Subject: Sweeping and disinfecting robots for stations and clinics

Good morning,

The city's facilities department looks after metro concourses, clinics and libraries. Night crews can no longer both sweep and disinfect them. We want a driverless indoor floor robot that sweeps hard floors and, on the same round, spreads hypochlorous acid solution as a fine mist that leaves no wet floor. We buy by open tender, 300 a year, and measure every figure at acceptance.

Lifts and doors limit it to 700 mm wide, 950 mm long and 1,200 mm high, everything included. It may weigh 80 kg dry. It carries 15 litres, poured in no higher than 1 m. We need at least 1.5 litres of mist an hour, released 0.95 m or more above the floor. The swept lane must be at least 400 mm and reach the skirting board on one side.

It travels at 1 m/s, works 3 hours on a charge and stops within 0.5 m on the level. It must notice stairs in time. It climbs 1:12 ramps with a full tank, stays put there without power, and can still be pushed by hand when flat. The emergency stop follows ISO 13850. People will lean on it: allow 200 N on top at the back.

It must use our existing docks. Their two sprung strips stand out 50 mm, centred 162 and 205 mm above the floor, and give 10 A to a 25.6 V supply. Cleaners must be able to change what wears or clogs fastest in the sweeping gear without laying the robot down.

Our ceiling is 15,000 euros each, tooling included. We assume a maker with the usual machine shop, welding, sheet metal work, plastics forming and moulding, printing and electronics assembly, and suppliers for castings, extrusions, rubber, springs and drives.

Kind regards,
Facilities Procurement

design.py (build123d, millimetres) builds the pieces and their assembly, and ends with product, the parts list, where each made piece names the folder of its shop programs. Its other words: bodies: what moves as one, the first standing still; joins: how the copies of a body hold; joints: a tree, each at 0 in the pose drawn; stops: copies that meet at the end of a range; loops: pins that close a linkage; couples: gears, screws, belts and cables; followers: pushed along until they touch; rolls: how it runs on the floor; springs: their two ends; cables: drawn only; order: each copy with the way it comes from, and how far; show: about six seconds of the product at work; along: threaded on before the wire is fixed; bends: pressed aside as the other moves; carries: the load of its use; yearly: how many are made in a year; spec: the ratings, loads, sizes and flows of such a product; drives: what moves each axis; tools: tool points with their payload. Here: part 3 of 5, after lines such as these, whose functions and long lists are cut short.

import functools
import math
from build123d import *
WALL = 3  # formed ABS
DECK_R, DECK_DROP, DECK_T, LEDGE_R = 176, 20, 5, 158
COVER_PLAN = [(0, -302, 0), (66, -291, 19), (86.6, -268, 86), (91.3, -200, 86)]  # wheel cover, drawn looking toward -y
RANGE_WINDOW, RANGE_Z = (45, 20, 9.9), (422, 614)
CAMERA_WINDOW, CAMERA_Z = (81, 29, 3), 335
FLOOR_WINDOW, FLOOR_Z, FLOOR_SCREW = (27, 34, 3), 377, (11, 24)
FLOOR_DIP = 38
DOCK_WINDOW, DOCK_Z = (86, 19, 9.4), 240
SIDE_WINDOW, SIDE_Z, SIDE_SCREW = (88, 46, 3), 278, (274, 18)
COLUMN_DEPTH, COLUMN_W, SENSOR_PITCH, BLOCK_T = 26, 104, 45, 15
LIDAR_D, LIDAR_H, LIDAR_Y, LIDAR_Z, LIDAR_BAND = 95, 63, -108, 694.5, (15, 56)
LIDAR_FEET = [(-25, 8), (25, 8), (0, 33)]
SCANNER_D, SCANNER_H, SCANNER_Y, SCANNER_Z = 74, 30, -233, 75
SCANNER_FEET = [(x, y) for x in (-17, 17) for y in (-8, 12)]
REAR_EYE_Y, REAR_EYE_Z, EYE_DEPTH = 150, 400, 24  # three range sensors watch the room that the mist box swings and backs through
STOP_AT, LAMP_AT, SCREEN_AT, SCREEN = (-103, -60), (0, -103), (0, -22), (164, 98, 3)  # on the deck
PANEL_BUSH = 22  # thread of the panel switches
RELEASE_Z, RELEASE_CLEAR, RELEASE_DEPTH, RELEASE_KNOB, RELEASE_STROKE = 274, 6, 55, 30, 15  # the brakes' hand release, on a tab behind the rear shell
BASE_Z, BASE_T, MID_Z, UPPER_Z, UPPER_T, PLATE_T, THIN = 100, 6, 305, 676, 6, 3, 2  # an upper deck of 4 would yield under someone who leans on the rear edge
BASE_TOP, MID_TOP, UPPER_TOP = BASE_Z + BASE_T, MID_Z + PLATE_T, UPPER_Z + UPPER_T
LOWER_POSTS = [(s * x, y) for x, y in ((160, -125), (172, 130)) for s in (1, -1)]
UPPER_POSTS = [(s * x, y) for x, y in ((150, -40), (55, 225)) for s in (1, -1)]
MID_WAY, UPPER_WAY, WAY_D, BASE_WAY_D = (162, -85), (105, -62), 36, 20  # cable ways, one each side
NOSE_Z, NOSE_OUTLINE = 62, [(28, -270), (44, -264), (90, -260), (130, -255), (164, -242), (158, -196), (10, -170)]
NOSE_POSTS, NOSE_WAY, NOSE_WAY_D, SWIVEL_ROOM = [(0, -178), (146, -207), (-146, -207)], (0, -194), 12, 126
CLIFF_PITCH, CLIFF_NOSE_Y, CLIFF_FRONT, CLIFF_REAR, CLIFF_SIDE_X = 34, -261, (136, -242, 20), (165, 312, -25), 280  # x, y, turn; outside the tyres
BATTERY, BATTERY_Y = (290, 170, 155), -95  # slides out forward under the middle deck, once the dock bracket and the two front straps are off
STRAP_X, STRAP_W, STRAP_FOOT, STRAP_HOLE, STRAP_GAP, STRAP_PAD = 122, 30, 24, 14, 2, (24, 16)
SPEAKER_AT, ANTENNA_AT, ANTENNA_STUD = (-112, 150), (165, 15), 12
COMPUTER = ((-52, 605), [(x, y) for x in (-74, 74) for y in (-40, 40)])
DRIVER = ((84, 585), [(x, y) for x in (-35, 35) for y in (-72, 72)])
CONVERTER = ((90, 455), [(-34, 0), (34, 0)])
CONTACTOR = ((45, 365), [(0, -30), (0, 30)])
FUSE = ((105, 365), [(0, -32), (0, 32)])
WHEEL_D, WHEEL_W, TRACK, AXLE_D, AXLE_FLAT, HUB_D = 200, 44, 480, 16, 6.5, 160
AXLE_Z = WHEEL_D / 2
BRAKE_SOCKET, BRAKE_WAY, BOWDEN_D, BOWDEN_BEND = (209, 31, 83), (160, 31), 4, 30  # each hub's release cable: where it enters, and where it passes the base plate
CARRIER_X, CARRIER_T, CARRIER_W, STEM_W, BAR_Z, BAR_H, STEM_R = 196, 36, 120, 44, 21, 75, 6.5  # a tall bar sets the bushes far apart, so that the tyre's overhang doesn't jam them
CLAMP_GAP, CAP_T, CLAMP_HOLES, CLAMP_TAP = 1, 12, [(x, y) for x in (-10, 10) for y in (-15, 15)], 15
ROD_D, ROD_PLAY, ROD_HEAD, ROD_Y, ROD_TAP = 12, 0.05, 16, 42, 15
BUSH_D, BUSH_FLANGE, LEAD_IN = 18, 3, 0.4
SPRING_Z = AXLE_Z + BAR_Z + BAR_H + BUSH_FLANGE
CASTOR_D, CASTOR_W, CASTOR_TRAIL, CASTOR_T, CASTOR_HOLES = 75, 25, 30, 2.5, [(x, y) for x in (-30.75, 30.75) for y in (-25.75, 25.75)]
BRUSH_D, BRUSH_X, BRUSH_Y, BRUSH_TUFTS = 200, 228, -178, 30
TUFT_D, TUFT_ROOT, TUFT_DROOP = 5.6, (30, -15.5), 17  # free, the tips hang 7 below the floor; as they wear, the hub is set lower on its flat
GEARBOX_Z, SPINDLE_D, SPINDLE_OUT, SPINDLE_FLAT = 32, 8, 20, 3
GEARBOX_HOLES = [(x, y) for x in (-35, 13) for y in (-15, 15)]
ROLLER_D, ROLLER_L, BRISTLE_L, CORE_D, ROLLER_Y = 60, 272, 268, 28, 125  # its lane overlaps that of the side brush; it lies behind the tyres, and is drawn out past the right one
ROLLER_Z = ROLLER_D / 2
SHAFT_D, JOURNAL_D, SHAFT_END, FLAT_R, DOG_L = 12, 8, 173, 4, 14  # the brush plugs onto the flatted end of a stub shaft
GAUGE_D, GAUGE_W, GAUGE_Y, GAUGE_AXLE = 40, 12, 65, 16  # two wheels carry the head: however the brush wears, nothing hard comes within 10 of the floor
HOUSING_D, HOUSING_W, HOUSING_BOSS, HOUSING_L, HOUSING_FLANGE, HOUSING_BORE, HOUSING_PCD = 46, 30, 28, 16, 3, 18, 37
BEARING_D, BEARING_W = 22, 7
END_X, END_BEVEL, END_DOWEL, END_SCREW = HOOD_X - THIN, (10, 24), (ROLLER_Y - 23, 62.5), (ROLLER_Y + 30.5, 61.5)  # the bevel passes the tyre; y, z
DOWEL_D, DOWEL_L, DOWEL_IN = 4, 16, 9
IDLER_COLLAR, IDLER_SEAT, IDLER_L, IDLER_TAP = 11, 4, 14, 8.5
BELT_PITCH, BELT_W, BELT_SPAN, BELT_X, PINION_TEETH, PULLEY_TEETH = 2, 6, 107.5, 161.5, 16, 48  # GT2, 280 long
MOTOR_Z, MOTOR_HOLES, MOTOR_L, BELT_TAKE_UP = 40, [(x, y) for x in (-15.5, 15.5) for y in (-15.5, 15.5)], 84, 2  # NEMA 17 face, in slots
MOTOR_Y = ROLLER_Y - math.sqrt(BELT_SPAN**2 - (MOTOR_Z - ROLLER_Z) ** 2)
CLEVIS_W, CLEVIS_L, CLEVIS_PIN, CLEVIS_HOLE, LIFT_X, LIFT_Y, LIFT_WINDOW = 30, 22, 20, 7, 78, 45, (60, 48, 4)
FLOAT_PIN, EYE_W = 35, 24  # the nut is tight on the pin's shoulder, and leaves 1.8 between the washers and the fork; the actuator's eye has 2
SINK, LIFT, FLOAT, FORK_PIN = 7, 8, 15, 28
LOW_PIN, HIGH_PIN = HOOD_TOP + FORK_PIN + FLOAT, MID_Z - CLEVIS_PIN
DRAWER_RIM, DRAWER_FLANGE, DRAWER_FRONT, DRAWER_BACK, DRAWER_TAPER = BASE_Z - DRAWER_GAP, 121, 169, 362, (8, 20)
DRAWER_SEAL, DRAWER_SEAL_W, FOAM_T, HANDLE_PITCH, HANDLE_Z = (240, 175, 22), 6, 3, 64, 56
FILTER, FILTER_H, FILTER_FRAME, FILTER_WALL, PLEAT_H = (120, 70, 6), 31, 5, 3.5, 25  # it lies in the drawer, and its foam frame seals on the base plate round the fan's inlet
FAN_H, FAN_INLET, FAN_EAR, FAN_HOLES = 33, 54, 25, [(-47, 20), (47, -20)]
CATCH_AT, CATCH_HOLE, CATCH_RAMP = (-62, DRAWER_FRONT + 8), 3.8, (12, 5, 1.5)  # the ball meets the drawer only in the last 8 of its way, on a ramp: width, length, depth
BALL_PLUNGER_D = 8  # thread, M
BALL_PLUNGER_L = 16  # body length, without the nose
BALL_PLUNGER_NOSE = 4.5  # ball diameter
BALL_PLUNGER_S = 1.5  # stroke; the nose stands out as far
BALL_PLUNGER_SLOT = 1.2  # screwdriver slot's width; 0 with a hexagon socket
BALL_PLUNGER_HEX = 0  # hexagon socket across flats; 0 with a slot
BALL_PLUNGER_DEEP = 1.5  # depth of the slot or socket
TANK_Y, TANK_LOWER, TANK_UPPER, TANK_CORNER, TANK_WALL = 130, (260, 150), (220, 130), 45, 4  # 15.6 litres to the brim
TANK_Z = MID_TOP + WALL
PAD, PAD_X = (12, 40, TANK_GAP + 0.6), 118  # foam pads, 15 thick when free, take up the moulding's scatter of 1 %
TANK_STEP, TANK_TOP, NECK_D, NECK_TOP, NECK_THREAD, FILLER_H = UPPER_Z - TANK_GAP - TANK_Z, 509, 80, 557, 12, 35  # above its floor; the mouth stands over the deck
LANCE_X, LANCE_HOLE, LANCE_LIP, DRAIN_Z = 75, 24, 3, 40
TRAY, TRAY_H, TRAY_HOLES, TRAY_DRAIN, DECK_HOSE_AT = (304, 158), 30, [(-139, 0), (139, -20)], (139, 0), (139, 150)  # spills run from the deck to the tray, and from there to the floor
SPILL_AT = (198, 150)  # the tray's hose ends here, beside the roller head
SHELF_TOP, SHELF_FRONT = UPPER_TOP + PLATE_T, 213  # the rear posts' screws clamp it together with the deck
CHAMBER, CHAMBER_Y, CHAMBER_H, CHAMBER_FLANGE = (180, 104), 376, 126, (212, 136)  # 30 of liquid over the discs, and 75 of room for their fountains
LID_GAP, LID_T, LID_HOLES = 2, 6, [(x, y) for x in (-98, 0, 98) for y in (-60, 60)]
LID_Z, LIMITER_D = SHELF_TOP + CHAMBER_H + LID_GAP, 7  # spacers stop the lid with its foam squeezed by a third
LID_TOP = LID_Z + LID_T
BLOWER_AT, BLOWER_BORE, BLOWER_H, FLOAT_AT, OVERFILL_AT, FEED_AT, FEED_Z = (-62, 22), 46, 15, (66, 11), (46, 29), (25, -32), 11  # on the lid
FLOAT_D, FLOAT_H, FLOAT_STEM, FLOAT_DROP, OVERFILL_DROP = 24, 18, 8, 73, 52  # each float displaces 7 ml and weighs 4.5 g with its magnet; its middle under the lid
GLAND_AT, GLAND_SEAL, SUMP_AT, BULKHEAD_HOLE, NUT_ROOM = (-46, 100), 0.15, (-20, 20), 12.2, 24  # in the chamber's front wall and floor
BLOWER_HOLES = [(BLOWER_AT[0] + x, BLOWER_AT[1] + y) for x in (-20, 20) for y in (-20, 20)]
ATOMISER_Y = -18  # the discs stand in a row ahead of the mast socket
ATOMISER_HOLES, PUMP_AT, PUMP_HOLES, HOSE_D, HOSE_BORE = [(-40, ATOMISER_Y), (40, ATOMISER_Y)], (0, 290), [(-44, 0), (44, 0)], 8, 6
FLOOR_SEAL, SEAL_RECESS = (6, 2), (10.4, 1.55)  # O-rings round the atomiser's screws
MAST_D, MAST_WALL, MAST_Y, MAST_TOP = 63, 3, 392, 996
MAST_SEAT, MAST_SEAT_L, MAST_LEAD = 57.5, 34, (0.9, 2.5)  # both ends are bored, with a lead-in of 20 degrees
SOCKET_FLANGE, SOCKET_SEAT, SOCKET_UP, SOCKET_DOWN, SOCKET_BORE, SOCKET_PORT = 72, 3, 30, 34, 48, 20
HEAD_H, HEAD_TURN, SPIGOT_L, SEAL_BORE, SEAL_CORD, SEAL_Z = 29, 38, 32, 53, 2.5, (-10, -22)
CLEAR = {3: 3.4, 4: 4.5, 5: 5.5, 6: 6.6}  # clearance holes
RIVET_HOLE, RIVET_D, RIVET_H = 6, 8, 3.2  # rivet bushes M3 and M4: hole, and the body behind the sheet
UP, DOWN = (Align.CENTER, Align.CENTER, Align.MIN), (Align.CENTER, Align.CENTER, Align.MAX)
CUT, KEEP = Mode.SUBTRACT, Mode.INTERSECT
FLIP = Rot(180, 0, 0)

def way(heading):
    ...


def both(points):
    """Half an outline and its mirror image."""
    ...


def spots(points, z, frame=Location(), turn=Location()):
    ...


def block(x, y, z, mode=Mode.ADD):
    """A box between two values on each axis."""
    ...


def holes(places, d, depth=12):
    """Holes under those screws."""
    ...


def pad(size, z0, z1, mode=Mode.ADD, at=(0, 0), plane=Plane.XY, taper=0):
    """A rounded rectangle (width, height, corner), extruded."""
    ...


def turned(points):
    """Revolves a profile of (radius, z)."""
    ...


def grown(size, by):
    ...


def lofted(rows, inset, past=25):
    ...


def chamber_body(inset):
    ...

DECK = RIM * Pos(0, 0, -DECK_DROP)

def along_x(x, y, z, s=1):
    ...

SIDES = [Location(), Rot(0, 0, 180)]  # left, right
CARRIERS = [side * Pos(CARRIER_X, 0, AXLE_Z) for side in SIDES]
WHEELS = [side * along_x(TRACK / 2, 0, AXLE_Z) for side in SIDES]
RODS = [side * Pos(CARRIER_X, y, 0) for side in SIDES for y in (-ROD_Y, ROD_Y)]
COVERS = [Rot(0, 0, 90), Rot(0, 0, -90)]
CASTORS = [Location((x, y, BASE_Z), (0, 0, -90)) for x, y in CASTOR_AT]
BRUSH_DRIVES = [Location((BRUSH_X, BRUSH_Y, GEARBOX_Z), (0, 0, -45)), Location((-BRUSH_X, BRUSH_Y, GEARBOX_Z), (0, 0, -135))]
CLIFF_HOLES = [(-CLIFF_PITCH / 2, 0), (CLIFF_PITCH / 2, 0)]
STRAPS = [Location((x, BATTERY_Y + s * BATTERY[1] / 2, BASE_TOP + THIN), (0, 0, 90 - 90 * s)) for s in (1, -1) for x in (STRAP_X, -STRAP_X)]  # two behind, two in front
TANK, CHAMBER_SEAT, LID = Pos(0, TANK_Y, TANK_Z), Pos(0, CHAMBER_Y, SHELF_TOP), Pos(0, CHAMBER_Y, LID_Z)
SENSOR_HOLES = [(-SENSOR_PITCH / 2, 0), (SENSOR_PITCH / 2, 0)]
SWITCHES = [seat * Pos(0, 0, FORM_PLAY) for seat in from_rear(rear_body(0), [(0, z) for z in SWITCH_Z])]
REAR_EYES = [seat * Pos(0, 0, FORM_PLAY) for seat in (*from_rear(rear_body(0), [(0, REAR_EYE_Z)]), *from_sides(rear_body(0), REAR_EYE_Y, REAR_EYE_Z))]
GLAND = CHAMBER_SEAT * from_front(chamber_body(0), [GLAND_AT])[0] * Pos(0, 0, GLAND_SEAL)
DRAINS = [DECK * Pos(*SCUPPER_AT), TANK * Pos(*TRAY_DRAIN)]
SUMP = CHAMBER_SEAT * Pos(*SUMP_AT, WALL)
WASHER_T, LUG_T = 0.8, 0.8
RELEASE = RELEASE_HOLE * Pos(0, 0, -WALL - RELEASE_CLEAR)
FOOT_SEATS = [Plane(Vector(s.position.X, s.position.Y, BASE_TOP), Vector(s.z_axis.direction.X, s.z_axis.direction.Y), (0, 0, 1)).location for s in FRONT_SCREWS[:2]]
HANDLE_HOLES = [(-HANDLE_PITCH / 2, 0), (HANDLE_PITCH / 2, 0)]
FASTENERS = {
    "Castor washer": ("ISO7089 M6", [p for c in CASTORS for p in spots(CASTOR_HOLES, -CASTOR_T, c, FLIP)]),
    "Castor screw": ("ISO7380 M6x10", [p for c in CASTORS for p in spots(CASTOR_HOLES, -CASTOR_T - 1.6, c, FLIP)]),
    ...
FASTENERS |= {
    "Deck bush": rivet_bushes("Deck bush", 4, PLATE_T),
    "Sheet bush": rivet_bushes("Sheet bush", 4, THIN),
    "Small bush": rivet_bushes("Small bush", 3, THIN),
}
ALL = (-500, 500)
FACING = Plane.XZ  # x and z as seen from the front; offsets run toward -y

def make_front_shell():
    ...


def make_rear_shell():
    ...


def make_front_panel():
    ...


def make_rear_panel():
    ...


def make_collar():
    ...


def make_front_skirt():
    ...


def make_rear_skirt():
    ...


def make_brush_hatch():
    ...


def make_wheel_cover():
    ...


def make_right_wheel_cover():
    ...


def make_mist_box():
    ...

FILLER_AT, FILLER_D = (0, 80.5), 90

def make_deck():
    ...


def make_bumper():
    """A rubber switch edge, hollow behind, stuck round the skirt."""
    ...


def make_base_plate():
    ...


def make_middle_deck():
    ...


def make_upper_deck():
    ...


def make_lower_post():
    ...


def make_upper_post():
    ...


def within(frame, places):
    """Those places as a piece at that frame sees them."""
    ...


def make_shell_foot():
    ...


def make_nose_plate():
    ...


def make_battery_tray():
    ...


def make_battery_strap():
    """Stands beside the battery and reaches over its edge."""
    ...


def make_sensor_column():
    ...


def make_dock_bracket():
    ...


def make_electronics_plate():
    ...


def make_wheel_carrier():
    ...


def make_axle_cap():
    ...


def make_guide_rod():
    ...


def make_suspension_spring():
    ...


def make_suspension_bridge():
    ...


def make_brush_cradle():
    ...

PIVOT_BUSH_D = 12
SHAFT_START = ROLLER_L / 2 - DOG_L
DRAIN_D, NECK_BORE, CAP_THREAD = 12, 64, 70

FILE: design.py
def make_mist_chamber():
    with BuildPart() as chamber:
        add(chamber_body(0))
        block((-CHAMBER_FLANGE[0] / 2, CHAMBER_FLANGE[0] / 2), (-CHAMBER_FLANGE[1] / 2, CHAMBER_FLANGE[1] / 2), (0, CHAMBER_H), KEEP)
        add(chamber_body(WALL), mode=CUT)
        holes([*spots(LID_HOLES, CHAMBER_H), *spots(ATOMISER_HOLES, WALL)], CLEAR[4], 5)
        holes(within(CHAMBER_SEAT, [GLAND, SUMP]), BULKHEAD_HOLE, 5)
    return chamber.part


def make_lid_gasket():
    with BuildPart() as gasket:
        pad((*CHAMBER_FLANGE, 4), 0, FOAM_T)
        pad((*CHAMBER, 20), 0, FOAM_T, CUT)
        holes(spots(LID_HOLES, FOAM_T), LIMITER_D + 0.2)
    return gasket.part


MAST_AT, SOCKET_D = (0, MAST_Y - CHAMBER_Y), 56
LID_PORTS, PORT_THREAD = [(at, 10.2) for at in (FLOAT_AT, OVERFILL_AT, FEED_AT)], 13  # each fitting has a long thread and a back nut


def make_chamber_lid():
    with BuildPart() as lid:
        pad((*CHAMBER_FLANGE, 4), 0, LID_T)
        holes(spots([MAST_AT], LID_T), SOCKET_D + 0.2)
        holes(spots([BLOWER_AT], LID_T), BLOWER_BORE)
        holes(spots(LID_HOLES, LID_T), CLEAR[4])
        holes(spots(BLOWER_HOLES, LID_T), 3)
        for at, d in LID_PORTS:
            holes(spots([at], LID_T), d)
    return lid.part


SOCKET_DRIP, SOCKET_PORT_Z = 6, -19
SOCKET_PROFILE = [(SOCKET_D / 2, -SOCKET_DOWN), (SOCKET_D / 2, 0), (SOCKET_FLANGE / 2, 0), (SOCKET_FLANGE / 2, SOCKET_SEAT), (MAST_SEAT / 2 - 0.1, SOCKET_SEAT),
                  (MAST_SEAT / 2 - 0.1, SOCKET_UP - 1), (MAST_SEAT / 2 - 1.1, SOCKET_UP)]
SOCKET_PORTS = [Rot(0, 0, a) * along_x(SOCKET_D / 2, 0, SOCKET_PORT_Z) for a in (0, 60, 120)]  # they face away from the discs and the blower


def make_mast_socket():
    """Its closed floor is the splash baffle: fog enters at the sides, condensate drips back through the middle."""
    floor = 3 - SOCKET_DOWN
    with BuildPart() as socket:
        turned([(SOCKET_DRIP / 2, -SOCKET_DOWN), *SOCKET_PROFILE, (SOCKET_BORE / 2, SOCKET_UP), (SOCKET_BORE / 2, floor), (SOCKET_DRIP / 2, floor)])
        holes(SOCKET_PORTS, SOCKET_PORT)
    return socket.part


# ================================================================ bought parts, to their catalogue sizes
BUTTON = {3: (5.7, 1.65, 2), 4: (7.6, 2.2, 2.5), 5: (9.5, 2.75, 3), 6: (10.5, 3.3, 4)}  # ISO 7380: head, height, key
CAP = {4: (7, 4, 3), 6: (10, 6, 5)}  # ISO 4762
NUT = {5: (8, 4.7, 6.2), 6: (10, 5.2, 7)}  # ISO 7040: flats, hexagon, height
PLAIN_NUT = {6: (10, 5.2), 8: (13, 4), 10: (14, 4), 12: (17, 5)}  # ISO 4032, ISO 4035 and two back nuts: flats, height
STANDOFF = {3: (5.5, 5), 4: (7, 4)}  # flats, length of the stud
WASHER = {4: (4.3, 9, WASHER_T), 6: (6.4, 12, 1.6)}  # ISO 7089


def hexagon(flats, z0, z1, mode=Mode.ADD):
    with BuildSketch(Plane.XY.offset(z0)) as outline:
        RegularPolygon(flats / 2, 6, major_radius=False)
    extrude(outline.sketch, z1 - z0, mode=mode)


def rod(d, z0, z1, mode=Mode.ADD, at=(0, 0)):
    with Locations((*at, z0)):
        Cylinder(d / 2, z1 - z0, align=UP, mode=mode)


def sizes_in(name):
    return [int(float(n)) for n in name.partition(" M")[2].partition(",")[0].split("x")]


@functools.cache
def make_fastener(name):
    with BuildPart() as part:
        if name.startswith("spacer"):
            outside, bore, length = (float(n) for n in name[len("spacer sleeve"):].partition(",")[0].split("x"))
            sleeve(bore, outside, 0, length)
        elif name.startswith("rivet"):
            d, sheet = sizes_in(name)
            turned([(d / 2, -sheet), (RIVET_HOLE / 2, -sheet), (RIVET_HOLE / 2, 0), (RIVET_D / 2, 0), (RIVET_D / 2, RIVET_H), (d / 2, RIVET_H)])
        elif name.startswith(("ISO4032", "ISO4035", "back nut")):
            d = sizes_in(name)[0]
            hexagon(PLAIN_NUT[d][0], 0, PLAIN_NUT[d][1])
            rod(d, 0, PLAIN_NUT[d][1], CUT)
        elif name.startswith("sealing"):
            sleeve(4.2, 9, 0, 1)
        elif name.startswith("ISO7089"):
            bore, outside, t = WASHER[sizes_in(name)[0]]
            sleeve(bore, outside, 0, t)
        elif name.startswith("knurled"):
            d, length = sizes_in(name)
            turned([(0, -length), (d / 2, -length), (d / 2, 0), (d, 0), (d, 6), (2 * d, 6), (2 * d, 9.5), (0, 9.5)])
        elif name.startswith("ISO7040"):
            (d,) = sizes_in(name)
            hexagon(NUT[d][0], 0, NUT[d][1])
            rod(NUT[d][0] - 0.6, 0, NUT[d][2])
            rod(d, 0, NUT[d][2], CUT)
        elif name.startswith("hexagon"):
            d, length = sizes_in(name)
            hexagon(STANDOFF[d][0], 0, length)
            rod(d, -STANDOFF[d][1], 0)
            rod(d, length - 2 * d, length, CUT)
        elif name.startswith("ISO4026"):
            d, length = sizes_in(name)
            rod(d, -length, 0)
            hexagon(d / 2, -2.5, 0, CUT)
        else:
            d, length = sizes_in(name)
            head, high, key = (BUTTON if name.startswith("ISO7380") else CAP)[d]
            crown = [(head / 2, 0.15 * high), (0.44 * head, 0.45 * high), (0.34 * head, 0.78 * high), (0.23 * head, high)] if name.startswith("ISO7380") else [(head / 2, 0.9 * high), (0.45 * head, high)]
            turned([(0, -length), (0.39 * d, -length), (d / 2, 0.12 * d - length), (d / 2, 0), (head / 2, 0), *crown, (0, high)])
            hexagon(key, 0.4 * high, high, CUT)
    return part.part


def fitted(name):
    return [place * make_fastener(FASTENERS[name][0]) for place in FASTENERS[name][1]]


def sleeve(bore, outside, z0, z1):
    turned([(bore / 2, z0), (outside / 2, z0), (outside / 2, z1), (bore / 2, z1)])


def make_hub_stator():
    """Axle, wound stator, brake magnet and bearings of the hub motor; the axle points inboard along -z."""
    inboard = CARRIER_X - CARRIER_T / 2 - TRACK / 2
    with BuildPart() as stator:
        rod(AXLE_D, inboard, WHEEL_W / 2 - 3)
        block((AXLE_FLAT, AXLE_D), (-10, 10), (inboard, -WHEEL_W / 2 - 3), CUT)
        rod(100, -4, 4)
        sleeve(96, 140, -11, 11)
        with PolarLocations(62, 27):
            Box(18, 3, 22, mode=CUT)  # slots
        rod(92, -24.2, -22.3)  # the brake's back plate
        sleeve(47, 86, -22.3, -11.2)  # its magnet, springs, armature and release cam
        for s in (1, -1):
            at, end = (AXLE_Z - BRAKE_SOCKET[2], s * BRAKE_SOCKET[1]), BRAKE_SOCKET[0] - TRACK / 2
            rod(8, end, -24.2, at=at)  # a socket for the release cable, for either hand
            rod(BOWDEN_D + 0.2, end, end + 6, CUT, at)
        sleeve(AXLE_D, 35, -19, -9)
        sleeve(AXLE_D, 35, 9, 19)
        rod(8, inboard, -12, CUT)  # the lead leaves here
    return stator.part


def make_hub_rotor():
    w, r = WHEEL_W / 2, HUB_D / 2
    with BuildPart() as rotor:
        turned([(8.1, -w), (22, -w), (22, -9), (44, -9), (44, 3 - w), (r - 8, 3 - w), (r - 6, 1 - w), (r, 1 - w), (r, w - 1), (r - 6, w - 1), (r - 8, w - 3), (30, w - 3), (24, w), (0, w), (0, 19.1),
                (17.55, 19.1), (17.55, 10), (22, 10), (26, 15), (70.5, 15), (70.5, -15), (46.5, -15), (46.5, -6), (17.55, -6), (17.55, -19.1), (8.1, -19.1)])
        sleeve(56, 86, -11, -9)  # brake lining
    return rotor.part


def make_tyre():
    with BuildPart() as tyre:
        sleeve(HUB_D, WHEEL_D, -WHEEL_W / 2, WHEEL_W / 2)
        fillet(tyre.edges().filter_by(GeomType.CIRCLE).sort_by(SortBy.RADIUS)[-2:], 8)
        for z in (-7, 7):
            with Locations((0, 0, z)):
                Torus(WHEEL_D / 2, 1.5, mode=CUT)
    return tyre.part


def make_release_body():
    with BuildPart() as body:
        bushed(29, 4, RELEASE_DEPTH)
        rod(8.1, -30, 4, CUT)
    return body.part


def make_release_knob():
    """Pulled, it draws both cables; let go, it springs back."""
    with BuildPart() as knob:
        rod(RELEASE_KNOB, 28, 40)
        fillet(knob.edges().filter_by(GeomType.CIRCLE), 4)
        rod(8, -30, 28)
    return knob.part


def flanged_bush(bore, seat, length, flange, t):
    outside = seat + 0.04  # s7, pressed into H7
    with BuildPart() as bush:
        turned([(bore / 2, -length + t), (outside / 2 - 0.4, -length + t), (outside / 2, 0.4 - length + t), (outside / 2, 0), (flange / 2, 0), (flange / 2, t), (bore / 2, t)])
    return bush.part


def make_guide_bush():
    return flanged_bush(ROD_D, BUSH_D, 12, 24, BUSH_FLANGE)


def make_pivot_bush():
    return flanged_bush(8.05, PIVOT_BUSH_D, 8, 16, 2)


def shoulder_screw(d, length, thread, tail, head, high):
    with BuildPart() as screw:
        turned([(0, -length - tail), (thread / 2, -length - tail), (thread / 2, -length), (d / 2, -length), (d / 2, 0), (head / 2, 0), (head / 2, high), (0, high)])
        hexagon(d / 2, high / 2, high, CUT)
    return screw.part


def make_pivot_screw():
    return shoulder_screw(8, 10, 6, 11, 13, 5.5)


def make_clevis_pin():
    return shoulder_screw(6, CLEVIS_W, 5, 9.5, 10, 4.5)


def make_float_pin():
    return shoulder_screw(6, FLOAT_PIN, 5, 9.5, 10, 4.5)


def make_gauge_axle():
    return shoulder_screw(8, GAUGE_AXLE, 6, 11, 13, 5.5)


def make_gauge_wheel():
    hub = GAUGE_AXLE / 2 - 0.3
    with BuildPart() as wheel:
        rod(GAUGE_D, -GAUGE_W / 2, GAUGE_W / 2)
        fillet(wheel.edges().filter_by(GeomType.CIRCLE), 3)
        rod(15, -hub, hub)
        rod(8.1, -hub, hub, CUT)
    return wheel.part


def make_dowel():
    with BuildPart() as pin:
        rod(DOWEL_D, 0, DOWEL_L)
        chamfer(pin.edges().filter_by(GeomType.CIRCLE), LEAD_IN)
    return pin.part


CASTOR_AXLE = Location((-CASTOR_TRAIL, 0, CASTOR_D / 2 - BASE_Z), (90, 0, 0))


def make_castor_plate():
    with BuildPart() as plate:
        pad((77, 67, 6), -CASTOR_T, 0)
        holes(spots(CASTOR_HOLES, 0), 8.2)
        turned([(0, -CASTOR_T), (0, -16.5), (7, -16.5), (7, -14.1), (5, -14.1), (5, -6.9), (23, -6.9), (18, -CASTOR_T)])  # upper race and king pin
    return plate.part


def make_castor_fork():
    with BuildPart() as fork:
        with BuildSketch(Plane.XZ):
            with Locations((-CASTOR_TRAIL, CASTOR_D / 2 - BASE_Z)):
                Circle(10)
            with Locations((0, -16)):
                Rectangle(50, 9)
            make_hull()
        extrude(amount=18.5, both=True)
        block(ALL, (-16, 16), (-BASE_Z, -14), CUT)
        turned([(0, -11.5), (25, -11.5), (23, -7), (0, -7)])
        rod(10.2, -20, 0, CUT)
        with Locations(CASTOR_AXLE):
            Cylinder(4, 41)
    return fork.part


def make_castor_wheel():
    with BuildPart() as wheel:
        rod(CASTOR_D, -CASTOR_W / 2, CASTOR_W / 2)
        fillet(wheel.edges().filter_by(GeomType.CIRCLE), 4)
        for z in (-CASTOR_W / 2, CASTOR_W / 2):
            rod(52, z - 6, z + 6, CUT)
        sleeve(8.2, 18, -15.8, 15.8)
        rod(8.2, -16, 16, CUT)
    return wheel.part


def make_brush_gearbox():
    with BuildPart() as gearbox:
        pad((58, 40, 3), 0, 33, at=(-11, 0))
        rod(13, -1, 0)
        with Locations(along_x(-40, 0, 16.5)):
            Cylinder(15.75, 52, align=DOWN)
        with Locations((-96, -10, 16.5), (-96, 10, 16.5)):
            Box(8, 0.5, 2.8)  # tags
        rod(SPINDLE_D + 0.1, -1, 30, CUT)
        holes(spots(GEARBOX_HOLES, 0, turn=FLIP), 4, 6)
    return gearbox.part


def make_brush_spindle():
    with BuildPart() as spindle:
        turned([(0, -SPINDLE_OUT), (SPINDLE_D / 2 - 0.5, -SPINDLE_OUT), (SPINDLE_D / 2, 0.5 - SPINDLE_OUT), (SPINDLE_D / 2, 29.9), (0, 29.9)])
        block((SPINDLE_FLAT, 10), (-5, 5), (-SPINDLE_OUT, -4), CUT)
    return spindle.part


def make_side_brush():
    """Drawn as it stands on the floor, with its tufts bent."""
    (r, z), low = TUFT_ROOT, TUFT_D / 2 - GEARBOX_Z
    knee = r + (z - low) / math.tan(math.radians(TUFT_DROOP))
    with BuildPart() as tuft:
        with BuildLine() as run:
            FilletPolyline((r - 2, 0, z + 2 * math.tan(math.radians(TUFT_DROOP))), (knee, 0, low), (BRUSH_D / 2, 0, low), radius=120)
        with BuildSketch(Plane(run.line @ 0, z_dir=run.line % 0)):
            Circle(TUFT_D / 2)
        sweep(path=run.line)
    with BuildPart() as brush:
        turned([(0, -21), (30, -21), (34, -16), (30, -11.5), (12, -11.5), (12, -5), (0, -5)])
        with PolarLocations(0, BRUSH_TUFTS, 180 / BRUSH_TUFTS):
            add(tuft.part)
        rod(SPINDLE_D + 0.1, -30, 0, CUT)
        holes([along_x(12, 0, -9)], 4, 9)
    return brush.part


def make_roller_brush():
    """A flatted socket in the driven end, the seat of a bearing in the other."""
    end = ROLLER_L / 2
    with BuildPart() as roller:
        rod(CORE_D, -end, end)
        with BuildSketch() as rows:
            with PolarLocations(ROLLER_D / 4 + 6, 6):
                Rectangle(ROLLER_D / 2 - 12.2, 4)
        for face in rows.faces():
            half = Solid.extrude_linear_with_rotation(face, (0, 0, 0), (0, 0, BRISTLE_L / 2), 60)
            add([half, half.mirror(Plane.XY)])  # chevron rows of bristles, which carry the dirt to the throat
        with BuildPart(mode=CUT):
            rod(SHAFT_D + 0.1, SHAFT_START - 1, end)
            block((FLAT_R + 0.05, SHAFT_D), ALL, ALL, CUT)
        with Locations((0, 0, end)):
            Cone(FLAT_R, SHAFT_D / 2 + 3, 3, align=DOWN, mode=CUT)  # finds the shaft
        rod(BEARING_D - 0.05, -end, IDLER_SEAT + BEARING_W - END_X, CUT)
        rod(HOUSING_BORE, -end, IDLER_L - end, CUT)
    return roller.part


def make_dust_filter():
    inside = FILTER[0] / 2 - FILTER_FRAME
    with BuildPart() as panel:
        pad(FILTER, 0, FILTER_H)
        pad(grown(FILTER, -FILTER_FRAME), PLEAT_H, FILTER_H, CUT)
        for k in range(7):
            y, z = (k - 3) * 8.5, (2, PLEAT_H) if k % 2 else (0, PLEAT_H - 2)
            block((-inside, inside), (y - 3.5, y + 3.5), z, CUT)  # pleats
        for s in (1, -1):
            pad((20, 22, 4), FILTER_H - 3.5, FILTER_H - 2, at=(s * (inside - 6), 0))  # pull tabs
    return panel.part


def make_suction_fan():
    """Draws from below and blows toward +x."""
    with BuildPart() as fan:
        rod(92, 0, FAN_H)
        block((0, 50), (6, 45), (0, FAN_H))
        for at in FAN_HOLES:
            rod(12, 0, FAN_EAR, at=at)
        rod(86, 2, FAN_H - 2, CUT)
        block((0, 50), (8, 42), (2, FAN_H - 2), CUT)
        rod(FAN_INLET, 0, 2, CUT)
        rod(34, 10, FAN_H)  # motor
        with Locations((0, 0, 5)):
            with PolarLocations(31, 18):
                Box(9, 1.2, FAN_H - 6, align=UP)  # blades
        holes(spots(FAN_HOLES, FAN_H), CLEAR[4], FAN_H)
    return fan.part


def make_drawer_handle():
    x = HANDLE_PITCH / 2
    with BuildPart() as handle:
        with BuildLine() as run:
            FilletPolyline((-x, 0, 0), (-x, 0, 26), (x, 0, 26), (x, 0, 0), radius=10)
        with BuildSketch():
            with Locations((-x, 0)):
                Circle(4)
        sweep(path=run.line)
        holes(spots(HANDLE_HOLES, 0, turn=FLIP), 4, 10)
    return handle.part


def make_outer_ring():
    with BuildPart() as ring:
        sleeve(12.6, BEARING_D, 0, BEARING_W)
    return ring.part


def make_inner_ring():
    with BuildPart() as ring:
        sleeve(JOURNAL_D, 12.5, 0, BEARING_W)
    return ring.part


def make_roller_motor():
    with BuildPart() as motor:
        pad((42, 42, 5), -12, 0)
        pad((41, 41, 9), -68, -12)
        pad((42, 42, 5), -MOTOR_L, -68)
        rod(22, 0, 2)
        rod(5.1, -60, 2, CUT)
        holes(spots(MOTOR_HOLES, 0), 3, 5)
    return motor.part


def make_roller_motor_shaft():
    with BuildPart() as shaft:
        rod(5, -59.9, 28)
    return shaft.part


def pulley(teeth, bore, hub, flange):
    """GT2 pulley: the teeth are centred on z = 0, the hub with its set screw lies toward +z."""
    r = teeth * BELT_PITCH / (2 * math.pi) - 0.254
    with BuildPart() as wheel:
        with BuildSketch():
            Circle(r)
            with PolarLocations(r - 0.2, teeth):
                Circle(0.58, mode=CUT)
        extrude(amount=3.5, both=True)
        rod(flange, -4.5, -3.5)
        rod(flange, 3.5, 4.5)
        rod(hub, 4.5, 11.5)
        rod(bore, -5, 12, CUT)
        holes([along_x(hub / 2, 0, 8)], 3, hub / 2)
    return wheel.part


def make_motor_pulley():
    return pulley(PINION_TEETH, 5, 16, 16)


def make_roller_pulley():
    return pulley(PULLEY_TEETH, JOURNAL_D, 20, 34)


def make_belt():
    with BuildPart() as belt:
        for out, mode in ((0.38, Mode.ADD), (-0.254, CUT)):  # teeth left off
            small, large = (n * BELT_PITCH / (2 * math.pi) + out for n in (PINION_TEETH, PULLEY_TEETH))
            slant = math.degrees(math.asin((large - small) / BELT_SPAN))
            up, down, far = way(90 + slant), way(-90 - slant), Vector(BELT_SPAN, 0)
            with BuildSketch():
                with BuildLine():
                    ThreePointArc(up * small, (-small, 0), down * small)
                    Line(down * small, far + down * large)
                    ThreePointArc(far + down * large, far + Vector(large, 0), far + up * large)
                    Line(far + up * large, up * small)
                make_face()
            extrude(amount=BELT_W / 2, both=True, mode=mode)
    return belt.part


def eye():
    with Locations(Rot(0, 90, 0)):
        Cylinder(7, EYE_W)


def make_actuator_case():
    """Hangs from its upper pin."""
    with BuildPart() as case:
        eye()
        block((-6, 6), (-7, 7), (-14, 0))
        pad((28, 58, 13), -36, -12, at=(0, 15))
        rod(26, -135, -36)
        rod(27, -100, -36, at=(0, 30))  # motor
        rod(14.1, -135, -50, CUT)
        holes([along_x(15, 0, 0)], 6.1, 30)
    return case.part


def make_actuator_rod():
    with BuildPart() as ram:
        eye()
        rod(14, 0, HIGH_PIN - LOW_PIN - 50 - LIFT)
        holes([along_x(15, 0, 0)], 6.1, 30)
    return ram.part


def make_ball_plunger_body():
    r = BALL_PLUNGER_NOSE / 2
    lip = 0.12 * r
    mouth = math.sqrt(r * r - max(0, r - BALL_PLUNGER_S - lip) ** 2) + 0.02
    with BuildPart() as body:
        with Locations((0, 0, -BALL_PLUNGER_L / 2)):
            Cylinder(BALL_PLUNGER_D / 2, BALL_PLUNGER_L)
        chamfer(body.edges().filter_by(GeomType.CIRCLE), 0.08 * BALL_PLUNGER_D)
        with Locations((0, 0, -lip / 2)):
            Cylinder(mouth, lip, mode=Mode.SUBTRACT)  # rolled in, keeps the ball
        with Locations((0, 0, -lip - 0.3 * BALL_PLUNGER_L)):
            Cylinder(r + 0.05, 0.6 * BALL_PLUNGER_L, mode=Mode.SUBTRACT)  # room for the spring
        if BALL_PLUNGER_SLOT:
            with Locations((0, 0, BALL_PLUNGER_DEEP / 2 - BALL_PLUNGER_L)):
                Box(2 * BALL_PLUNGER_D, BALL_PLUNGER_SLOT, BALL_PLUNGER_DEEP, mode=Mode.SUBTRACT)
        else:
            with BuildSketch(Plane.XY.offset(-BALL_PLUNGER_L)):
                RegularPolygon(BALL_PLUNGER_HEX / 2, 6, major_radius=False)
            extrude(amount=BALL_PLUNGER_DEEP, mode=Mode.SUBTRACT)
    return body.part


def make_ball_plunger_ball():
    with BuildPart() as ball:
        with Locations((0, 0, BALL_PLUNGER_S - BALL_PLUNGER_NOSE / 2)):
            Sphere(BALL_PLUNGER_NOSE / 2)
    return ball.part


def make_battery():
    with BuildPart() as pack:
        pad((*BATTERY[:2], 8), 0, BATTERY[2])
        fillet(pack.edges().filter_by(Plane.XY), 3)
        for x in (-45, 45):
            rod(18, BATTERY[2], BATTERY[2] + 10, at=(x, -20))  # M8 terminals
    return pack.part


def boxed(size, ears, mounts, fins=0, plugs=()):
    """A unit in a case on a 3 mm foot: case (width, height, depth), foot (width, height), plugs (x, y, width, height) on its face."""
    with BuildPart() as unit:
        pad((*ears, 3), 0, 3)
        pad((*size[:2], 3), 3, size[2])
        for k in range(fins):
            x = (k + 0.5 - fins / 2) * 8
            block((x - 2.5, x + 2.5), (-size[1] / 2, size[1] / 2), (size[2] - 7, size[2]), CUT)
        for x, y, w, h in plugs:
            block((x - w / 2, x + w / 2), (y - h / 2, y + h / 2), (size[2] - 8, size[2] + 4))
        holes(spots(mounts, 3), CLEAR[4])
    return unit.part


def make_computer():
    return boxed((134, 110, 48), (160, 100), COMPUTER[1], 11, [(-56, -30, 14, 36), (56, -30, 14, 36), (56, 25, 14, 30)])


def make_wheel_driver():
    return boxed((97, 130, 31), (90, 156), DRIVER[1], 7, [(-39, 0, 12, 100), (39, 0, 12, 100)])


def make_converter():
    return boxed((56, 74, 32), (80, 30), CONVERTER[1], 5, [(0, -30, 36, 10)])


def make_contactor():
    return boxed((42, 46, 52), (24, 72), CONTACTOR[1], 0, [(-11, 8, 12, 12), (11, 8, 12, 12), (0, -15, 16, 6)])


def make_main_fuse():
    return boxed((26, 50, 24), (22, 76), FUSE[1], 0, [(0, -16, 10, 10), (0, 16, 10, 10)])


def make_speaker():
    with BuildPart() as speaker:
        pad((84, 20, 4), 0, 2)
        pad((60, 60, 8), 0, 26)
        with Locations((0, 0, 26)):
            Cone(25, 10, 6, rotation=(180, 0, 0), align=UP, mode=CUT)
        holes(spots([(-36, 0), (36, 0)], 2), CLEAR[4])
    return speaker.part


def make_antenna():
    with BuildPart() as antenna:
        turned([(0, -ANTENNA_STUD), (3, -ANTENNA_STUD), (3, 0), (6, 0), (6, 18), (4.5, 22), (3.5, 80), (0, 82)])
    return antenna.part


def sensor(case, window, face, lenses=()):
    """Stands on the column at z = 0; its nose ends at face."""
    with BuildPart() as unit:
        pad(case, 0, 17)
        pad(window, 17, face)
        for x, d in lenses:
            rod(d, face - 0.8, face, CUT, (x, 0))
        holes(spots(SENSOR_HOLES, 0, turn=FLIP), 3, 7)
    return unit.part


def make_range_sensor():
    return sensor((58, 24, 3), RANGE_WINDOW, COLUMN_DEPTH, [(-11, 14), (11, 14)])


def make_depth_camera():
    return sensor((90, 29, 3), CAMERA_WINDOW, COLUMN_DEPTH - 1, [(-26, 11), (-12, 7), (6, 9), (28, 11)])


def make_dock_receiver():
    return sensor((92, 24, 3), DOCK_WINDOW, COLUMN_DEPTH - 1, [(-28, 7), (0, 7), (28, 7)])


def make_floor_sensor():
    with BuildPart() as unit:
        add(sensor((56, 40, 3), FLOOR_WINDOW, COLUMN_DEPTH - 0.5))
        optics = Location((0, 4, COLUMN_DEPTH - 9.5), (FLOOR_DIP, 0, 0))
        pad((19, 16, 2), 0, 30, CUT, plane=Plane(optics))
        holes([optics], 12, 0.8)
        pad((32, 9, 2), 10, COLUMN_DEPTH - WALL - 0.45, at=(0, FLOOR_SCREW[1] - 0.5))
        holes(spots([(s * FLOOR_SCREW[0], FLOOR_SCREW[1]) for s in (1, -1)], COLUMN_DEPTH - WALL), 3, 8)
    return unit.part


def make_side_sensor():
    """Drawn in the wheel cover's frame."""
    with BuildPart() as unit:
        add(lofted({SIDE_Z - 30: COVER_PLAN, SIDE_Z + 30: COVER_PLAN}, -2, 3))
        pad(SIDE_WINDOW, SIDE_SCREW[0] - 12, 400, KEEP, (0, SIDE_Z), FACING)
        block((-26, 26), (-SIDE_SCREW[0] - 8, 12 - SIDE_SCREW[0]), (SIDE_Z, MID_Z))
        holes(spots([(s * SIDE_SCREW[1], -SIDE_SCREW[0]) for s in (1, -1)], MID_Z), 3, 7)
        holes(spots(CLIFF_HOLES, SIDE_Z - SIDE_WINDOW[1] / 2, Pos(0, -CLIFF_SIDE_X), FLIP), 3, 7)
    return unit.part


def make_cliff_sensor():
    with BuildPart() as unit:
        pad((CLIFF_PITCH + 8, 12, 3), -3, 0)
        pad((25, 16, 2), -14, 0)
        holes(spots(CLIFF_HOLES, 0), CLEAR[3])
        holes(spots([(-6, 0), (6, 0)], -14, turn=FLIP), 7, 1)
    return unit.part


def make_lidar_foot():
    with BuildPart() as foot:
        rod(LIDAR_D, 0, LIDAR_BAND[0])
        holes(spots(LIDAR_FEET, 0, turn=FLIP), 4, 8)
    return foot.part


def make_lidar_window():
    with BuildPart() as window:
        rod(LIDAR_D - 2, *LIDAR_BAND)
    return window.part


def make_lidar_cap():
    with BuildPart() as cap:
        rod(LIDAR_D, LIDAR_BAND[1], LIDAR_H)
        fillet(cap.edges().group_by(Axis.Z)[-1], 3)
    return cap.part


def make_scanner():
    foot = NOSE_Z + THIN - SCANNER_Z
    with BuildPart() as scanner:
        rod(SCANNER_D, 0, SCANNER_H)
        fillet(scanner.edges().filter_by(GeomType.CIRCLE), 3)
        pad((46, 32, 4), foot, 0, at=(0, 2))
        holes(spots(SCANNER_FEET, foot, turn=FLIP), 3, 6)
    return scanner.part


def make_screen():
    with BuildPart() as screen:
        pad(SCREEN, -DECK_T, 0)
        pad(grown(SCREEN, 4), -DECK_T - 12, -DECK_T)
    return screen.part


def bushed(collar, high, depth):
    """A panel unit with an M22 bush."""
    turned([(0, -depth), (PANEL_BUSH / 2 - 1, -depth), (PANEL_BUSH / 2 - 1, -13), (PANEL_BUSH / 2, -13), (PANEL_BUSH / 2, 0), (collar / 2, 0), (collar / 2, high - 1), (collar / 2 - 1, high), (0, high)])


def make_panel_nut():
    with BuildPart() as nut:
        sleeve(PANEL_BUSH, 29, -6, 0)
        with PolarLocations(14.5, 12):
            Cylinder(1.4, 6, align=DOWN, mode=CUT)
    return nut.part


def make_stop_body():
    with BuildPart() as body:
        bushed(29.5, 11, 47)
        rod(18.2, 4, 11, CUT)
    return body.part


def make_stop_head():
    with BuildPart() as head:
        rod(30, 20, 36)
        fillet(head.edges().group_by(Axis.Z)[-1], 8)
        rod(18, 9, 20)
    return head.part


def make_lamp_foot():
    with BuildPart() as foot:
        bushed(46, 24, 25)
    return foot.part


def make_lamp_cap():
    with BuildPart() as cap:
        rod(44, 24, 39)
        fillet(cap.edges().group_by(Axis.Z)[-1], 6)
    return cap.part


def make_rear_sensor():
    with BuildPart() as unit:
        bushed(26, 3, EYE_DEPTH)
        rod(16, 2.2, 3, CUT)
    return unit.part


def make_ring_lug():
    with BuildPart() as lug:
        sleeve(4.3, 8, 0, LUG_T)
        block((3, 9), (-2, 2), (0, LUG_T))
        with Locations(along_x(8, 0, 2.8)):
            Cylinder(2.8, 9, align=UP)
    return lug.part


def make_key_switch():
    with BuildPart() as switch:
        bushed(30, 12, 45)
        block((-1, 1), (-5, 5), (4, 12), CUT)
    return switch.part


def make_start_button():
    with BuildPart() as button:
        bushed(26, 3, 35)
        rod(16, 3, 4.5)
    return button.part


def make_charge_socket():
    with BuildPart() as socket:
        bushed(27, 9, 22)
        rod(17, 1, 9, CUT)
        for x in (-4, 4):
            rod(3, 1, 8, at=(x, 0))
    return socket.part


def make_filler_neck():
    with BuildPart() as neck:
        sleeve(NECK_BORE - 6, NECK_BORE - 0.2, -TANK_WALL, 0)
        turned([(NECK_BORE / 2 - 3, 0), (NECK_D / 2, 0), (NECK_D / 2, FILLER_H - 2), (NECK_D / 2 - 1, FILLER_H), (CAP_THREAD / 2, FILLER_H), (CAP_THREAD / 2, FILLER_H - NECK_THREAD - 2), (NECK_BORE / 2 - 3, 4)])
    return neck.part


def make_filler_seal():
    """Its lip closes round the neck at whatever height the tank brings that."""
    r, lip = FILLER_D / 2, NECK_D / 2 - 0.4
    with BuildPart() as seal:
        turned([(lip, -4), (r - 1.5, -4), (r - 1.5, -DECK_T - 2), (r + 3, -DECK_T - 2), (r + 3, -DECK_T), (r, -DECK_T), (r, 0), (r + 3, 0), (r + 3, 1.5), (r - 1.5, 1.5), (r - 1.5, -1), (lip, -1)])
    return seal.part


def make_filler_cap():
    """Its seal lies on the neck at z = 0."""
    with BuildPart() as cap:
        turned([(1, -NECK_THREAD), (CAP_THREAD / 2, -NECK_THREAD), (CAP_THREAD / 2, 0), (42, 0), (42, 2.5), (40.5, 4), (31, 4), (30, 3 - NECK_THREAD), (1, 3 - NECK_THREAD)])
        for x in (-18, 18):
            block((x - 14.5, x + 14.5), (-4, 4), (3 - NECK_THREAD, 4))  # grip
    return cap.part


def push_in(z):
    """A push-in socket for the hose, whose end stands on z."""
    rod(HOSE_D, z, z + 20, CUT)


def make_suction_lance():
    with BuildPart() as lance:
        rod(27, LANCE_LIP, 8)
        rod(15, 8, 22)
        turned([(0, LANCE_LIP), (9.5, LANCE_LIP), (9.5, -9), (8, -13), (0, -13)])  # 1 over the grommet's bore
        rod(10, 12 - TANK_TOP, -13)
        rod(17, 60 - TANK_TOP, 85 - TANK_TOP)  # float
        rod(17, 10 - TANK_TOP, 35 - TANK_TOP)  # strainer
        rod(HOSE_BORE, -TANK_TOP, 10, CUT)
        push_in(8)
    return lance.part


def make_drain_port():
    """Its valve stays shut until a hose is coupled to it."""
    with BuildPart() as port:
        rod(DRAIN_D - 0.2, -TANK_WALL, 0)
        rod(22, 0, 3)
        hexagon(17, 3, 12)
        rod(8, -TANK_WALL, 9, CUT)
    return port.part


PUMP_IN, PUMP_OUT = (25, -18, 22), (25, 0, 48)


def make_pump():
    with BuildPart() as pump:
        pad((98, 24, 4), 0, 3)
        block((8, 38), (-16, 16), (3, 36))
        with Locations(along_x(8, 0, 18)):
            Cylinder(15, 46, align=DOWN)  # motor
        rod(15, 36, PUMP_OUT[2] + 2, at=PUMP_OUT[:2])
        with Locations(Location(PUMP_IN, (90, 0, 0))):
            Cylinder(7.5, 4)
        holes([Location(PUMP_IN, (90, 0, 0)) * Pos(0, 0, 2), Pos(*PUMP_OUT) * Pos(0, 0, 2)], HOSE_D, 12)
        holes([Location(PUMP_IN, (90, 0, 0))], HOSE_BORE, 21)
        holes([Pos(*PUMP_OUT)], HOSE_BORE, 26)
        holes(spots(PUMP_HOLES, 3), CLEAR[4])
    return pump.part


def make_feed_fitting():
    """An elbow; its socket looks toward -y."""
    mouth = Location((0, -16, FEED_Z), (90, 0, 0))
    with BuildPart() as fitting:
        rod(10, -PORT_THREAD, 0)
        hexagon(14, 0, FEED_Z + 7.5)
        with Locations(mouth):
            Cylinder(6.5, 16, align=DOWN)
        rod(HOSE_BORE, -PORT_THREAD, FEED_Z + 4, CUT)
        holes([mouth], HOSE_BORE - 0.5, 16)
        holes([mouth], HOSE_D, 12)
    return fitting.part


DRAIN_STOP = 15  # under a drain fitting's flange the hose begins


def make_drain_fitting():
    with BuildPart() as fitting:
        turned([(HOSE_BORE / 2, 1), (7, 1), (8, 0), (6, 0), (6, -PORT_THREAD), (5.2, -PORT_THREAD), (5.2, -DRAIN_STOP - 12), (HOSE_D / 2, -DRAIN_STOP - 12), (HOSE_D / 2, -DRAIN_STOP), (HOSE_BORE / 2, -DRAIN_STOP)])
    return fitting.part


def make_chamber_drain():
    """Its valve stays shut until a hose is coupled to it, from under the mist box."""
    with BuildPart() as port:
        turned([(HOSE_BORE / 2, 1), (7, 1), (8, 0), (6, 0), (6, -PORT_THREAD), (5, -PORT_THREAD), (5, -22), (0, -22), (0, -18), (HOSE_BORE / 2, -18)])
    return port.part

def hose(points, bend):
    with BuildPart() as tube:
        with BuildLine() as run:
            FilletPolyline(*points, radius=bend)
        with BuildSketch(Plane(points[0], z_dir=Vector(points[1]) - Vector(points[0]))):
            Circle(HOSE_D / 2)
            Circle(HOSE_BORE / 2, mode=CUT)
        sweep(path=run.line)
    return tube.part


def make_suction_hose():
    top, x, z = TANK_Z + TANK_TOP, PUMP_AT[0] + PUMP_IN[0], SHELF_TOP + PUMP_IN[2]
    return hose([(LANCE_X, TANK_Y, top + 8), (LANCE_X, TANK_Y, top + 50), (x, 222, top + 50), (x, 222, z), (x, PUMP_AT[1] + PUMP_IN[1] + 10, z)], 24)


def make_feed_hose():
    x, y = PUMP_AT[0] + PUMP_OUT[0], PUMP_AT[1]
    return hose([(x, y, SHELF_TOP + PUMP_OUT[2] - 10), (x, y, LID_TOP + FEED_Z), (x, CHAMBER_Y + FEED_AT[1] - 4, LID_TOP + FEED_Z)], 24)


def make_deck_hose():
    x, y = DECK_HOSE_AT
    return hose([*[(DRAINS[0] * Pos(0, 0, -depth)).position for depth in (DRAIN_STOP, 52)], (x, -40, 815), (x, y, 790), (x, y, TANK_Z + 15)], 24)


def make_tray_hose():
    """Ends under the base plate."""
    x, (out, y) = TRAY_DRAIN[0], SPILL_AT
    return hose([(x, TANK_Y, TANK_Z - DRAIN_STOP), (x, TANK_Y, 265), (x + 6, y + 3, 220), (out, y, 165), (out, y, BASE_Z - 20)], 24)


def make_atomiser():
    with BuildPart() as module:
        pad((144, 36, 8), 0, 24, at=(0, ATOMISER_Y))
        with Locations((0, ATOMISER_Y, 24)):
            with GridLocations(23, 0, 6, 1):
                Cylinder(9, 8, mode=CUT)  # the six discs lie in these
        holes(spots(ATOMISER_HOLES, 0, turn=FLIP), 4, 9)
        holes(spots(ATOMISER_HOLES, 0, turn=FLIP), *SEAL_RECESS)
    return module.part


def make_blower():
    with BuildPart() as fan:
        pad((50, 50, 4), 0, BLOWER_H)
        rod(BLOWER_BORE, 0, BLOWER_H, CUT)
        rod(22, 0, BLOWER_H - 1)
        for a in (0, 120, 240):
            with Locations(Rot(0, 0, a) * Pos(17, 0, 1)):
                Box(14, 3, 2)  # struts
        for k in range(7):
            with Locations(Rot(0, 0, 360 * k / 7) * Location((15.5, 0, 8.5), (40, 0, 0))):
                Box(12, 11, 1)  # blades
        holes(spots([(x - BLOWER_AT[0], y - BLOWER_AT[1]) for x, y in BLOWER_HOLES], BLOWER_H), CLEAR[3], BLOWER_H)
    return fan.part


def level_switch(drop):
    """Fitted from inside: its collar seats under the lid, and its nut on top."""
    low = -drop - FLOAT_H / 2
    with BuildPart() as switch:
        rod(10, 0, PORT_THREAD)
        hexagon(14, -5, 0)
        rod(FLOAT_STEM, low - 8, -5)
        rod(FLOAT_D, low, low + FLOAT_H)
        for z in (low - 5, low + FLOAT_H + 3.5):
            rod(13, z, z + 1.5)  # the float's stops
    return switch.part


def make_float_switch():
    """Sets the level."""
    return level_switch(FLOAT_DROP)


def make_overfill_switch():
    """Breaks the pump's supply if the other one sticks."""
    return level_switch(OVERFILL_DROP)


def make_gland():
    with BuildPart() as gland:
        rod(12, -PORT_THREAD, 0)
        hexagon(15, 0, 3.5)
        turned([(0, 3.5), (6, 3.5), (6, 5.5), (8.3, 5.5), (8.3, 17), (5, 22), (0, 22)])
        rod(6, -PORT_THREAD, 22, CUT)
    return gland.part


def make_head_seal():
    with BuildPart() as seal:
        Torus((SEAL_BORE + SEAL_CORD) / 2, SEAL_CORD / 2)
    return seal.part


def make_floor_seal():
    with BuildPart() as seal:
        Torus(sum(FLOOR_SEAL) / 2, FLOOR_SEAL[1] / 2)
    return seal.part


def make_tank_pad():
    with BuildPart() as foam:
        Box(*PAD)
    return foam.part


def make_battery_pad():
    with BuildPart() as foam:
        Box(*STRAP_PAD, FOAM_T)
    return foam.part


def grommet(hole, plate, lip, rim):
    r = hole / 2
    with BuildPart() as ring:
        turned([(r - lip, -lip), (r + rim, -lip), (r + rim, 0), (r, 0), (r, plate), (r + rim, plate), (r + rim, plate + lip), (r - lip, plate + lip)])
    return ring.part


def make_grommet():
    return grommet(WAY_D, PLATE_T, 3, 2)


def make_upper_grommet():
    return grommet(WAY_D, UPPER_T, 3, 1.5)


def make_lance_grommet():
    return grommet(LANCE_HOLE, TANK_WALL, LANCE_LIP, 2)


def make_nose_grommet():
    return grommet(NOSE_WAY_D, THIN, 1.5, 1)


def make_base_grommet():
    return grommet(BASE_WAY_D, BASE_T, 3, 1)


# ================================================================ assembly
def placed(piece, places):
    return [place * piece for place in places]


BUSHES = [rod * Pos(0, 0, AXLE_Z + BAR_Z) * turn for rod in RODS for turn in (Pos(0, 0, BAR_H), FLIP)]
PANEL_UNITS = [DECK * Pos(*STOP_AT), DECK * Pos(*LAMP_AT)]
NUT_SEATS = [*[unit * Pos(0, 0, -DECK_T) for unit in PANEL_UNITS], *[switch * Pos(0, 0, -3.55) for switch in (*SWITCHES, *REAR_EYES)], RELEASE * Pos(0, 0, -PLATE_T)]
BELT = Plane((BELT_X, MOTOR_Y, MOTOR_Z), (0, ROLLER_Y - MOTOR_Y, ROLLER_Z - MOTOR_Z), (1, 0, 0)).location
LIDAR = Pos(0, LIDAR_Y, LIDAR_Z)
CATCH = Pos(*CATCH_AT, DRAWER_RIM + 0.5) * FLIP

if __name__ == "__main__":
    assembly = Compound(children=[
        # frame
        Location() * make_base_plate(),  # Base plate-1
        *placed(make_lower_post(), spots(LOWER_POSTS, BASE_TOP)),  # Lower post
        Location() * make_middle_deck(),  # Middle deck-1
        *placed(make_upper_post(), spots(UPPER_POSTS, MID_TOP)),  # Upper post
        Location() * make_upper_deck(),  # Upper deck-1
        Location() * make_nose_plate(),  # Nose plate-1
        *placed(make_shell_foot(), FOOT_SEATS),  # Shell foot
        Location() * make_sensor_column(),  # Sensor column-1
        Location() * make_dock_bracket(),  # Dock bracket-1
        Location() * make_electronics_plate(),  # Electronics plate-1
        Pos(0, BATTERY_Y, BASE_TOP) * make_battery_tray(),  # Battery tray-1
        *placed(make_battery_strap(), STRAPS),  # Battery strap
        *placed(make_battery_pad(), [strap * Pos(0, -STRAP_FOOT / 2, BATTERY[2] + STRAP_GAP / 2) for strap in STRAPS]),  # Battery pad
        *placed(make_grommet(), spots(both([MID_WAY]), MID_Z)),  # Grommet
        *placed(make_upper_grommet(), spots(both([UPPER_WAY]), UPPER_Z)),  # Upper grommet
        *placed(make_base_grommet(), spots(both([MID_WAY, BRAKE_WAY]), BASE_Z)),  # Base grommet
        Pos(*NOSE_WAY, NOSE_Z) * make_nose_grommet(),  # Nose grommet-1
        # covers
        Location() * make_front_shell(),  # Front shell-1
        Location() * make_rear_shell(),  # Rear shell-1
        Location() * make_front_panel(),  # Front panel-1
        Location() * make_rear_panel(),  # Rear panel-1
        Location() * make_collar(),  # Collar-1
        DECK * make_deck(),  # Deck-1
        Location() * make_front_skirt(),  # Front skirt-1
        Location() * make_rear_skirt(),  # Rear skirt-1
        Location() * make_brush_hatch(),  # Brush hatch-1
        COVERS[0] * make_wheel_cover(),  # Wheel cover-1
        COVERS[1] * make_right_wheel_cover(),  # Right wheel cover-1
        Location() * make_mist_box(),  # Mist box-1
        Location() * make_bumper(),  # Bumper-1
        # running gear
        *placed(make_wheel_carrier(), CARRIERS),  # Wheel carrier
        *placed(make_axle_cap(), [carrier * Pos(0, 0, -AXLE_FLAT - CAP_T) for carrier in CARRIERS]),  # Axle cap
        *placed(make_guide_bush(), BUSHES),  # Guide bush
        *placed(make_guide_rod(), [rod * Pos(0, 0, BASE_TOP) for rod in RODS]),  # Guide rod
        *placed(make_suspension_spring(), [rod * Pos(0, 0, SPRING_Z) for rod in RODS]),  # Suspension spring
        *placed(make_suspension_bridge(), [side * Pos(CARRIER_X, 0, BASE_TOP) for side in SIDES]),  # Suspension bridge
        *placed(make_hub_stator(), WHEELS),  # Hub stator
        *placed(make_hub_rotor(), WHEELS),  # Hub rotor
        *placed(make_tyre(), WHEELS),  # Tyre
        RELEASE * make_release_body(),  # Release body-1
        RELEASE * make_release_knob(),  # Release knob-1
        *placed(make_castor_plate(), CASTORS),  # Castor plate
        *placed(make_castor_fork(), CASTORS),  # Castor fork
        *placed(make_castor_wheel(), [castor * CASTOR_AXLE for castor in CASTORS]),  # Castor wheel
        # sweeping gear
        *placed(make_brush_cradle(), BRUSH_DRIVES),  # Brush cradle
        *placed(make_brush_gearbox(), BRUSH_DRIVES),  # Brush gearbox
        *placed(make_brush_spindle(), BRUSH_DRIVES),  # Brush spindle
